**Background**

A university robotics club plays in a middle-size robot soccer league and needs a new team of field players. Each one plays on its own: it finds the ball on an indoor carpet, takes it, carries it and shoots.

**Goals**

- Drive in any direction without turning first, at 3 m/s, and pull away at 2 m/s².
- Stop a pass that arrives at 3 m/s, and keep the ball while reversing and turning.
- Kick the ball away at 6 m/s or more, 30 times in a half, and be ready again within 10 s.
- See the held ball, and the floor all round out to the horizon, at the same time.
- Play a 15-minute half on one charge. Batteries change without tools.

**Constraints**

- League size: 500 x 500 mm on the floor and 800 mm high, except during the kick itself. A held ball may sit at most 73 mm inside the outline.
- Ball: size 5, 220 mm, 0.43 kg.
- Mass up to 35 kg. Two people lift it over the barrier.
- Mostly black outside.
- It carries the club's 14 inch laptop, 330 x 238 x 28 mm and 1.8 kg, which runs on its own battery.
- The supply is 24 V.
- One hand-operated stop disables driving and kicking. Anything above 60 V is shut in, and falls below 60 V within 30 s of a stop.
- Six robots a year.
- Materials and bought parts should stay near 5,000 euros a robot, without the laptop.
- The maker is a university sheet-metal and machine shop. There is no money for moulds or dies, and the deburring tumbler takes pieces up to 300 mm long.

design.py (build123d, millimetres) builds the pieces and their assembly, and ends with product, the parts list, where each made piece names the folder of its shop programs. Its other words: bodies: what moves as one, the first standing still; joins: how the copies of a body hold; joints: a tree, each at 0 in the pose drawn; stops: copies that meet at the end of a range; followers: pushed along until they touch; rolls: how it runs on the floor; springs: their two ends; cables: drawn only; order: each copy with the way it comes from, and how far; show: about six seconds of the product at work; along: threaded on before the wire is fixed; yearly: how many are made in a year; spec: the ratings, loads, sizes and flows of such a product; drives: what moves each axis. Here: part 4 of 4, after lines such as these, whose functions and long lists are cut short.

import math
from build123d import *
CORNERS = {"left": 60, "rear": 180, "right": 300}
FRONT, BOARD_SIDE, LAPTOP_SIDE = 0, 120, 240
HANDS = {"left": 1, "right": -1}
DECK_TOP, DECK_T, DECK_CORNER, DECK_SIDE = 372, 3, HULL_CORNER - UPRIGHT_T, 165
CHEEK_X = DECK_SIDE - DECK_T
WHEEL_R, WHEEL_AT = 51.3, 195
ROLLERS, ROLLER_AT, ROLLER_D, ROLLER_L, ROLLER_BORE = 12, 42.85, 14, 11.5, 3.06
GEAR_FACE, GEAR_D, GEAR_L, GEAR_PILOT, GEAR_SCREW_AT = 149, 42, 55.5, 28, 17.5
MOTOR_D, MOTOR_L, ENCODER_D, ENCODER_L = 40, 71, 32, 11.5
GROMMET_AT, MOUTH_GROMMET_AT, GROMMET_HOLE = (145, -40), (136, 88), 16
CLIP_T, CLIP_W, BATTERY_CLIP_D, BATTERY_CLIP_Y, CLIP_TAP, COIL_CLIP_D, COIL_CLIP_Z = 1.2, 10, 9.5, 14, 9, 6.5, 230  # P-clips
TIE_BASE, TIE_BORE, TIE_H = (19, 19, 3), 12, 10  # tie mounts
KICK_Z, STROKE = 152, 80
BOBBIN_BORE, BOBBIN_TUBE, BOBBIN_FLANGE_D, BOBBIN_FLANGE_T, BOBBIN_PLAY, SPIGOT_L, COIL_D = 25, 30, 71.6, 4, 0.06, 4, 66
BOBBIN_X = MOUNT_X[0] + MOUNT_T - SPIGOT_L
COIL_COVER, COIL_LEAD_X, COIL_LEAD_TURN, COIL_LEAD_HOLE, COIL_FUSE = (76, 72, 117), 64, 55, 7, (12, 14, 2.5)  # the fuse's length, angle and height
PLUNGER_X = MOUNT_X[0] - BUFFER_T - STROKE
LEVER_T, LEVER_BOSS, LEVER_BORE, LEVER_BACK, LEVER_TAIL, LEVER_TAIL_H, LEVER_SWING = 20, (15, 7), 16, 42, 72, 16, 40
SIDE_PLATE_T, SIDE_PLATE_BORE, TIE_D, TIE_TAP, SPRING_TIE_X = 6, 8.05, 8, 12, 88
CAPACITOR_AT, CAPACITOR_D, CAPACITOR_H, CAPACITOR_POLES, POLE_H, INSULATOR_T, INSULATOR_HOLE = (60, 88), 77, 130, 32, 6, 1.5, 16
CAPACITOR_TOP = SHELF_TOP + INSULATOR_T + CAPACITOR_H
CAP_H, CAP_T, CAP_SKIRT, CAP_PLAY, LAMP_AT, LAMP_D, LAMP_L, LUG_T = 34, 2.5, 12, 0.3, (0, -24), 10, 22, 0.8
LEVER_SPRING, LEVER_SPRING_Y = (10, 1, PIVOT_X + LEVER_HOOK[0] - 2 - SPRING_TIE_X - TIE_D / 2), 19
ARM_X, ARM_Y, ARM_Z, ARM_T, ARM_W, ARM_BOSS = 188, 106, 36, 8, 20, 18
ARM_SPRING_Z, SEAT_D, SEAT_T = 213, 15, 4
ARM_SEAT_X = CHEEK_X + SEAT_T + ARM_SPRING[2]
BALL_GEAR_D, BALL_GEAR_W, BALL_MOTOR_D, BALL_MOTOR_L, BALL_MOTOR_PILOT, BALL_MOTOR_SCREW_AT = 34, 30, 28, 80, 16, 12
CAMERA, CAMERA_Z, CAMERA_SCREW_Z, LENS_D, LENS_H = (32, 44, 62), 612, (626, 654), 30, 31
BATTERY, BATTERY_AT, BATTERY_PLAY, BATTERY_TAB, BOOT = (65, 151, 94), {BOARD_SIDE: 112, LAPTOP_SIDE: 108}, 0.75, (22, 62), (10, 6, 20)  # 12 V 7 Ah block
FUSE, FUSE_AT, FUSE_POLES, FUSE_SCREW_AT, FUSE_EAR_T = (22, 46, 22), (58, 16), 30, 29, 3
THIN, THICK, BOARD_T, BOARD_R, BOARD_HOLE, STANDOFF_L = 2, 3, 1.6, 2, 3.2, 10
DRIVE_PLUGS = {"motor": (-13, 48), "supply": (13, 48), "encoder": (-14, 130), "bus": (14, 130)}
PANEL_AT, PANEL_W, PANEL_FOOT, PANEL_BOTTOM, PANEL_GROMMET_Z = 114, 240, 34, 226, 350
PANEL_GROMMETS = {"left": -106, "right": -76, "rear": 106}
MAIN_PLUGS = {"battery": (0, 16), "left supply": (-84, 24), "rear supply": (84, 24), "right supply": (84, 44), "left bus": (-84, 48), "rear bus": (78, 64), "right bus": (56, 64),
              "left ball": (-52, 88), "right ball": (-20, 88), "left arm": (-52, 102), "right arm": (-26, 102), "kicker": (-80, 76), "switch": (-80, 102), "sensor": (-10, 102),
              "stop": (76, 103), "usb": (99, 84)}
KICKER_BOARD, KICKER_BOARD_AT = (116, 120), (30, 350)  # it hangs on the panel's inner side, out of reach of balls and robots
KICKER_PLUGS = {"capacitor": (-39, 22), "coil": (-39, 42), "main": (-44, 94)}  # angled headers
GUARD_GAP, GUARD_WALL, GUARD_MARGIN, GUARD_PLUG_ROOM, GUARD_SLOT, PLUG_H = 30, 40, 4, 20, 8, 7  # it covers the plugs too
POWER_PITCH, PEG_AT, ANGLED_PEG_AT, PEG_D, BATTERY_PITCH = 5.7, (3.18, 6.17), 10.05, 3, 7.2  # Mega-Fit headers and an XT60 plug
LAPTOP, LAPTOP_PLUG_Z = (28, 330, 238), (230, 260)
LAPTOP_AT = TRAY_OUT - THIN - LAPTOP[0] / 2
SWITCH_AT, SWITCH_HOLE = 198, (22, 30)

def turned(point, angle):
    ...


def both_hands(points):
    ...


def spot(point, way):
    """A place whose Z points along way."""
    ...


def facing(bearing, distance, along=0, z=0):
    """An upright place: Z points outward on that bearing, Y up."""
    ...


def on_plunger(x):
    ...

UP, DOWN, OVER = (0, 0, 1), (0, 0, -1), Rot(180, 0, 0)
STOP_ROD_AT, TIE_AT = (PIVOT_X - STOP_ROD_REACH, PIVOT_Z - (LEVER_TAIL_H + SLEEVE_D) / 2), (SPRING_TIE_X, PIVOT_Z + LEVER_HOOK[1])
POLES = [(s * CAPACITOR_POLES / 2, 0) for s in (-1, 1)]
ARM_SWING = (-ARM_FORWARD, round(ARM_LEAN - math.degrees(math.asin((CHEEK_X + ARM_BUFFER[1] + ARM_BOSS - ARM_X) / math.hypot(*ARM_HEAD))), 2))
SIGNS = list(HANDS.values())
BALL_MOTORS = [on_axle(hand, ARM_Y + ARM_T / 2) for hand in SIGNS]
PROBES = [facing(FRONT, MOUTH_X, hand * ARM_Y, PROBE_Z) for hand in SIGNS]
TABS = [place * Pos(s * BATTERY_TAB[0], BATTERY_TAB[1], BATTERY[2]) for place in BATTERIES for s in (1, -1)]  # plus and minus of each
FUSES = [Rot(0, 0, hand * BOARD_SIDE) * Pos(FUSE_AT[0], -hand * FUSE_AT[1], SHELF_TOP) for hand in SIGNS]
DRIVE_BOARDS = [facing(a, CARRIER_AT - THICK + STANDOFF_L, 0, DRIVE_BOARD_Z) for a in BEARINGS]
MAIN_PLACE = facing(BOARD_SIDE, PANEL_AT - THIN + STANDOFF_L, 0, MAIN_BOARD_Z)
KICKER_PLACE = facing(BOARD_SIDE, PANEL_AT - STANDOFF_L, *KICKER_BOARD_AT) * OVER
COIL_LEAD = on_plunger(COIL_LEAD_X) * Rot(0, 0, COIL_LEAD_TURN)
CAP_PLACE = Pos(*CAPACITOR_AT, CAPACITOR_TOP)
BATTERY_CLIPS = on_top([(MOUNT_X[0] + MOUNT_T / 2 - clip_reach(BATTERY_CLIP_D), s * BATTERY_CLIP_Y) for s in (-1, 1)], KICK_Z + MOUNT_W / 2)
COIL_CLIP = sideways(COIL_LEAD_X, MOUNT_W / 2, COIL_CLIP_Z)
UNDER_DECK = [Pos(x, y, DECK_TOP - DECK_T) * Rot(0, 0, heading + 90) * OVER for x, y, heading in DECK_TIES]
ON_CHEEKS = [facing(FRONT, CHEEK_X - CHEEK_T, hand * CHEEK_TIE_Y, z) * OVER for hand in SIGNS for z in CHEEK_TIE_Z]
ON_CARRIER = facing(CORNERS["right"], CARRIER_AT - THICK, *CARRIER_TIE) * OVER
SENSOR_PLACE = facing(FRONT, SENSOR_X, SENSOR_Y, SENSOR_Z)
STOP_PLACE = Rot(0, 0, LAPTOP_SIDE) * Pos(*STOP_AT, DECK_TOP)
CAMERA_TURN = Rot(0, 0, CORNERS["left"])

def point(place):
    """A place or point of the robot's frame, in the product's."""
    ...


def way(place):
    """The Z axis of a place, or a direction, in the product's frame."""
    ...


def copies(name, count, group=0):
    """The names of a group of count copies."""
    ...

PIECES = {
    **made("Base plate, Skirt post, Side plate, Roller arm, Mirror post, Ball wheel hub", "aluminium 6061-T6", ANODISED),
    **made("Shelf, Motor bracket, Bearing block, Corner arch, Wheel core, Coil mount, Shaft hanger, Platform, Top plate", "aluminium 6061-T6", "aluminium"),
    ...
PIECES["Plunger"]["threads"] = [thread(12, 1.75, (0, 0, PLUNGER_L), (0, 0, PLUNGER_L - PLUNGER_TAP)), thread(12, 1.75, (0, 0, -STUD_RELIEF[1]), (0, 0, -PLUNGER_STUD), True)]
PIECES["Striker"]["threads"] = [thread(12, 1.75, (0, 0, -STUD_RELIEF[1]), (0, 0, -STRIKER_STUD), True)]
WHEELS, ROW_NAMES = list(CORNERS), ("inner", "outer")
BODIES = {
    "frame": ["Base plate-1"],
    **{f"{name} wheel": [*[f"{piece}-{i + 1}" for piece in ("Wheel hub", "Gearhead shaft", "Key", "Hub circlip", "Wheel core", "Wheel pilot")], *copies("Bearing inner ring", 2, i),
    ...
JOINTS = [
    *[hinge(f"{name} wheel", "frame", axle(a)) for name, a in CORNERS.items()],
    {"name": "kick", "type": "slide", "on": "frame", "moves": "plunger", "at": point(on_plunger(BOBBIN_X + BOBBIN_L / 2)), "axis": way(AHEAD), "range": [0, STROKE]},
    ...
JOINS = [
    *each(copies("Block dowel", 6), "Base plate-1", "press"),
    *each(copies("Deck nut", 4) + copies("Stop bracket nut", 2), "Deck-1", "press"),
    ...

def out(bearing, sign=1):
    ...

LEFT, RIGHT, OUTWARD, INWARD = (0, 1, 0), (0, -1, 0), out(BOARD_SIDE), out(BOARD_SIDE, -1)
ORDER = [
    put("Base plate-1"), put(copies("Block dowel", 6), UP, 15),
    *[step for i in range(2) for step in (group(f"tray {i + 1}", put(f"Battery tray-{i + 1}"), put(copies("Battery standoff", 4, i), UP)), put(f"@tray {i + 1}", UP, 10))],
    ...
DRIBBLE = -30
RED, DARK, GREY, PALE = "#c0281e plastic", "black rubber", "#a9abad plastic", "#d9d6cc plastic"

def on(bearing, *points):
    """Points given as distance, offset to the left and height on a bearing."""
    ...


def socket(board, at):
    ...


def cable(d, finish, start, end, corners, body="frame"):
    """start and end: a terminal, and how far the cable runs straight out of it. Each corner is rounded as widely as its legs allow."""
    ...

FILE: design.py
def pair(d, start, end, corners, apart=(2, 2, 2)):
    """A red and a black lead side by side. start and end: a terminal, its straight run, and the red pole's X."""
    return [cable(d, finish, *[(place * Pos(s * pole, 0), run) for place, run, pole in (start, end)], [Vector(p) + Vector(apart) * s for p in corners]) for finish, s in ((RED, 1), (DARK, -1))]


def main(plug):
    return socket(MAIN_PLACE, MAIN_PLUGS[plug])


def lane(k):
    """One of the four places in a bundle."""
    return turned((3.2, 0), 90 * k)


def through_panel(grommet, k):
    """The corners from the main board's side to the inner one."""
    along, high = lane(k)
    return on(BOARD_SIDE, *[(d, PANEL_GROMMETS[grommet] - along, PANEL_GROMMET_Z - high) for d in (PANEL_AT + 36, PANEL_AT - 24)])


def through_ties(mounts, k):
    across, high = lane(k)
    return [(place * Pos(-across, y, TIE_H + high)).position for place in mounts for y in (-14, 14)]


def through_clips(side):
    """The battery leads cross the kicker over its rear mount."""
    return [(place * Pos(side * BATTERY_CLIP_D / 4, s * 8, BATTERY_CLIP_D / 2 + CLIP_T)).position for place, s in zip(BATTERY_CLIPS, (-1, 1))]


def to_cheek(i, k):
    """From the main board along the deck, and down through a cheek's upper tie."""
    down = through_ties([ON_CHEEKS[2 * i]], k)
    return [*through_panel(list(HANDS)[i], k), *through_ties((UNDER_DECK[:1], UNDER_DECK[1:3])[i], k), (down[0].X, down[0].Y, DECK_TOP - 16), *down]


def mouth_cables(i, name):
    def way_up(k):
        (x, y), (across, ahead) = both_hands([MOUTH_GROMMET_AT])[i], lane(k)
        return [*to_cheek(i, k), *through_ties([ON_CHEEKS[2 * i + 1]], k), *[(x - ahead, y - across, z) for z in (128, 84)]][::-1]

    tail = BALL_MOTORS[i] * spot((BALL_MOTOR_L, 0, -BALL_GEAR_W / 2), (1, 0, 0))
    return [cable(4, DARK, (tail, 26), (main(f"{name} ball"), 26), [(158, SIGNS[i] * 126, 74), *way_up(0)], f"{name} arm"),
            cable(3, DARK, (PROBES[i] * OVER, 16), (main(f"{name} arm"), 26), way_up(1))]


def kicker_plug(plug):
    return KICKER_PLACE * spot((-KICKER_BOARD[0] / 2, KICKER_PLUGS[plug][1], BOARD_T + PLUG_H), (-1, 0, 0))


def laptop_plug(z):
    return facing(LAPTOP_SIDE, LAPTOP_AT - 14, -LAPTOP[1] / 2 - 6, z) * OVER


POLE, (GROMMET_U, GROMMET_V), MOTOR_BACK = POWER_PITCH / 2, GROMMET_AT, GEAR_FACE - GEAR_L - MOTOR_L
SUPPLY_WAYS = {"left": [*on(BOARD_SIDE, (154, -124, 236)), *on(CORNERS["left"], (218, 34, 220))], "rear": [*on(BOARD_SIDE, (154, 128, 240)), *on(CORNERS["rear"], (218, -24, 222))]}
BUS_WAYS = {
    "left": [*on(BOARD_SIDE, (150, -122, 288)), *on(CORNERS["left"], (214, 44, 296))],
    "rear": [*on(BOARD_SIDE, (150, 124, 292)), *on(CORNERS["rear"], (218, -16, 300))],
    "right": [*through_panel("rear", 2), *through_ties(UNDER_DECK[3:], 2), *on(CORNERS["right"], (170, 4, 314), (217, 14, 314))],
}
BOOTS = [place * Pos(0, 0, BOOT[2]) for place in TABS]
FUSE_IN, FUSE_OUT = [[place * Pos(0, s * hand * FUSE_POLES / 2, FUSE[2]) for place, hand in zip(FUSES, SIGNS)] for s in (-1, 1)]
XT60_PLUS, XT60_MINUS = [main("battery") * Pos(0, s * BATTERY_PITCH / 2) for s in (1, -1)]
ON_COIL = COIL_LEAD * Pos(COIL_D / 2 + 1.2, 0)


def supply_leads(name, plug):
    start = main(f"{name} supply")
    if name in SUPPLY_WAYS:
        return pair(3, (start, 32, -math.copysign(POLE, MAIN_PLUGS[f"{name} supply"][0])), (plug, 32, -POLE), SUPPLY_WAYS[name], (0, 0, -1.8))
    return [cable(3, finish, (start * Pos(s * POLE, 0), 34), (plug * Pos(s * POLE, 0), 32),
                  [*through_panel("rear", k), *through_ties(UNDER_DECK[3:], k), *on(CORNERS[name], (166, 14 + 2 * s, 326)), *through_ties([ON_CARRIER], k),
                   *on(CORNERS[name], *[(u, v, 214 + 2 * s) for u, v in ((166, 45), (196, 45), (218, 32))])]) for k, (finish, s) in enumerate(((RED, -1), (DARK, 1)))]

def corner_cables(name, board):
    a = CORNERS[name]
    plug = {key: socket(board, at) for key, at in DRIVE_PLUGS.items()}
    tabs, encoder = [Rot(0, 0, a) * Pos(u, 0, WHEEL_R + high) * Rot(0, 0, 90) for u, high in ((MOTOR_BACK + 5, MOTOR_D / 2 + 5), (MOTOR_BACK - 5, ENCODER_D / 2 + 5))]
    return [
        *pair(3, (tabs, 14, -5), (plug["motor"] * Pos(0, -POLE), 32, -POLE), on(a, (112, 8, 85), (GROMMET_U + 2, GROMMET_V, 85), (GROMMET_U + 2, GROMMET_V, 150), (186, -46, 158), (218, -28, 160)), *on(a, (0, -2.2, 0))),
        cable(4, GREY, (encoder, 24), (plug["encoder"], 30), on(a, (90, 14, 94), (124, 8, 92), (GROMMET_U - 3, GROMMET_V, 90), (GROMMET_U - 3, GROMMET_V, 190), (184, -45, 205), (210, -31, 243))),
        *supply_leads(name, plug["supply"]),
        cable(4, GREY, (main(f"{name} bus"), 26), (plug["bus"], 28), BUS_WAYS[name]),
    ]


CABLES = [
    *[cable(4.5, RED, (boot, 30), (fuse, 53), []) for boot, fuse in zip(BOOTS[::2], FUSE_IN)],
    cable(4.5, RED, (FUSE_OUT[0], 81), (XT60_PLUS, 36), on(BOARD_SIDE, (159, 16, 215))),
    cable(4.5, DARK, (FUSE_OUT[1], 64), (BOOTS[1], 41), through_clips(-1)),
    cable(4.5, DARK, (BOOTS[3], 46), (XT60_MINUS, 36), [(-15, -52, 202), *through_clips(1), *on(BOARD_SIDE, (64, -16, 215), (159, -18, 215))]),
    *[lead for name, board in zip(CORNERS, DRIVE_BOARDS) for lead in corner_cables(name, board)],
    *[lead for i, name in enumerate(HANDS) for lead in mouth_cables(i, name)],
    cable(3, DARK, (main("sensor"), 26), (SENSOR_PLACE * Pos(0, 0, -30) * OVER, 20), [*to_cheek(1, 2), (104, -70, 200)]),
    cable(5, GREY, (main("kicker"), 30), (kicker_plug("main"), 75), through_panel("left", 2)),
    cable(6.3, DARK, (kicker_plug("capacitor"), 66), (CAP_PLACE, KICKER_BOARD_AT[1] - KICKER_PLUGS["capacitor"][1] - CAPACITOR_TOP), []),
    cable(6.3, DARK, (kicker_plug("coil"), 8), (COIL_LEAD * spot((COIL_D / 2, 0, 0), (1, 0, 0)), 29),
          [place.position for place in (kicker_plug("coil") * Pos(0, 0, 52), *[COIL_CLIP * Pos(0, y, COIL_CLIP_D / 2 + CLIP_T) for y in (78, 18)])]),
    cable(1.5, PALE, (ON_COIL, 3), (ON_COIL * Pos(0, 0, COIL_FUSE[0]) * OVER, 3), []),
    *[cable(1.2, PALE, (CAP_PLACE * spot((math.copysign(3, x), LAMP_AT[1] + 4, 19), LEFT), 6), (CAP_PLACE * Pos(x, y, POLE_H + LUG_T + 2.5), 10), []) for x, y in POLES],
    *pair(2, (CAMERA_TURN * Pos(SWITCH_AT, 0, DECK_TOP - 27) * OVER, 16, 5), (main("switch"), 22, -1.25), [*on(CORNERS["left"], (192, 36, 326)), *on(BOARD_SIDE, (144, -116, 328))], (0, 0, 1.4)),
    cable(4, DARK, (main("stop"), 24), (STOP_PLACE * Pos(0, 0, -30) * OVER, 22), [*through_panel("rear", 3), *through_ties(UNDER_DECK[3:4], 3)[:1], *on(LAPTOP_SIDE, (68, -30, 362), (68, -30, 320))]),
    cable(4, DARK, (main("usb") * Pos(0, 0, 3.5) * Rot(0, 90, 0), 30), (laptop_plug(LAPTOP_PLUG_Z[1]), 17), on(CORNERS["rear"], (196, -8, 318), (211, 26, 316))),
    cable(5, PALE, (Pos(0, 0, CAMERA_Z - 10) * OVER, 34), (laptop_plug(LAPTOP_PLUG_Z[0]), 22), [(28, -28, 490), (0, 0, 405), (0, 0, 332), *on(CORNERS["rear"], (120, 18, 332), (208, 19, 332))]),
]

product = {
    "name": "Middle-size soccer robot",
    "yearly": 6,
    "pieces": PIECES,
    "bodies": BODIES,
    "joins": JOINS,
    "joints": JOINTS,
    "stops": [
        {"joint": "kick", "at": 0, "between": ["Stop washer-1", "Buffer-2"]},
        {"joint": "kick", "at": STROKE, "between": ["Stop washer-1", "Buffer-1"]},
        {"joint": "lever", "at": LEVER_SWING, "between": ["Kick lever-1", "Stop sleeve-1"]},
        *[{"joint": f"{name} arm", "at": end, "between": [f"Roller arm-{i + 1}", stop]} for i, name in enumerate(HANDS) for end, stop in zip(ARM_SWING, (f"{name.title()} horn-1", f"Arm buffer-{i + 1}"))],
    ],
    "followers": [{"joint": "lever", "between": ["Kick lever-1", "Striker-1"], "toward": -1}],
    "springs": [
        {"copy": "Plunger spring-1", "from": ["frame", point(on_plunger(BOBBIN_X))], "to": ["plunger", point(on_plunger(PLUNGER_X))]},
        {"copy": "Lever spring-1", "from": ["frame", point((SPRING_TIE_X + TIE_D / 2, LEVER_SPRING_Y, TIE_AT[1]))], "to": ["lever", point((SPRING_TIE_X + TIE_D / 2 + LEVER_SPRING[2], LEVER_SPRING_Y, TIE_AT[1]))]},
        *[{"copy": f"Arm spring-{i + 1}", "from": ["frame", point((CHEEK_X + SEAT_T, hand * ARM_Y, ARM_SPRING_Z))], "to": [f"{name} arm", point((ARM_SEAT_X, hand * ARM_Y, ARM_SPRING_Z))]}
          for i, (name, hand) in enumerate(HANDS.items())],
    ],
    "drives": [
        # 0.0302 N m/A x 12 x 0.8, at 6 A and at the bridge's limit of 15 A; 630 rpm
        *[{"joint": f"{name} wheel", "by": [f"Wheel gearmotor-{i + 1}", f"Gearhead shaft-{i + 1}"], "rated": 1.7, "peak": 4.3, "speed": 3780} for i, name in enumerate(WHEELS)],
        # a pulse of 43 A and 36 ms; 350 N on average, and the ball leaves at 7 m/s. It is rated for pulses only
        {"joint": "kick", "by": ["Coil-1", "Plunger-1"], "rated": 350, "peak": 550, "speed": 4600},
        # holding the ball against the arm springs takes 0.06 N m, and 0.075 in turns
        *[{"joint": f"{name} ball wheel", "by": [f"Ball gearmotor-{i + 1}", f"Ball motor shaft-{i + 1}"], "rated": 0.1, "peak": 0.3, "speed": 9000} for i, name in enumerate(HANDS)],
    ],
    "rolls": {"along": way(out(DRIBBLE)), "wheels": [[f"{name} wheel", *copies("Roller O-ring", 4 * ROLLERS, i)] for i, name in enumerate(WHEELS)]},
    # Rails
    #   BATTERY  24 V, 54 A at most: two 12 V blocks in series, a 60 A fuse beside each plus tab, 6 mm2 leads, XT60 on the main board
    #   LOGIC    24 V, 3 A fuse, through the master switch: ball sensor, 9 V 1 A converter for the main controller
    #   RUN      LOGIC through the stop button: both relay coils, the precharge, the bridges' upper switches, and the kicker's 15 V
    #   DRIVE_A  24 V, 23 A through a 35 A relay: left drive board (15 A, 20 A fuse, 2.5 mm2 pair) and AUX
    #   DRIVE_B  24 V, 30 A through a 35 A relay: rear and right drive boards (15 A and a 20 A fuse each); each board makes its own 12 V and 5 V
    #            The controller closes the relays once both rails are precharged, and sees a welded contact; diodes lead braking current back to BATTERY
    #   AUX      24 V, 10 A fuse: the ball wheels' bridges and the kicker board (seven cores: supply, RUN, charge, fire, ready)
    #   KICK     380 V (a second divider trips at 410), 340 J, pulses of 43 A and 60 ms at most: the kicker board's 60 W boost converter and the capacitor;
    #            without RUN the board empties the capacitor to 60 V in 20 s. Apart from that, a relay on the board, whose coil hangs on RUN alone, drops out
    #            and puts 2.2 kohm across the capacitor: 24 s at most. The capacitor has its own bleeder, and a lamp that glows while it is live
    #   The laptop runs on its own battery, and feeds the camera with 12 V, 0.2 A
    # Drivers and inputs
    #   Wheel motors: the corner's drive board J2 (four ways; its supply J1 has two), which comparators hold to 15 A in driving and braking; a 2.5 mm2 pair through the shelf's grommet. Encoders: its J3, four cores
    #   Drive boards: RS-485 and RUN from the main board's J5 to J7, five cores each
    #   Ball wheel motors and their encoders: DRV8871 bridges at the main board's J10 and J11, 2.4 A, six cores each, with a loop for the arm
    #   Arm sensors: the main board's J14 and J15, three cores each. Ball sensor: its J13, three cores
    #   Capacitor and coil: the kicker board's J2 and J3, under the guard, each on a sheathed 2 x 1.5 mm2 cable; a thermal fuse lies in series with the coil
    #   Stop button: J9, two cores; it cuts RUN, which opens the relays and, apart from them, blocks the upper switches of the wheels' bridges, and the kicker. Master switch: J8, a pair
    #   Camera: FireWire to the laptop. Main controller: USB to the laptop. The wheels brake through their bridges; there are no other brakes, and no fans
    #   Without RUN the bridges' lower switches short the wheel motors, up to 15 A, on 4700 uF behind a diode on each drive board
    "cables": CABLES,
    "order": ORDER,
    "show": [
        {"move": {"roll": 400, "left ball wheel": 800, "right ball wheel": -800}, "seconds": 2},
        {"move": {"left arm": 5, "right arm": 5}, "seconds": 0.7},
        {"move": {"left arm": 0, "right arm": 0}, "seconds": 0.7},
        {"move": {"kick": STROKE, "ball": 400, "left arm": -3, "right arm": -3}, "seconds": 0.8},
        {"move": {"kick": 0}, "seconds": 0.8},
        {"move": {"roll": 0}, "seconds": 1.5},
    ],
    "spec": {"grams": 26200, "volts": 24, "size": [None, None, 793]},
}
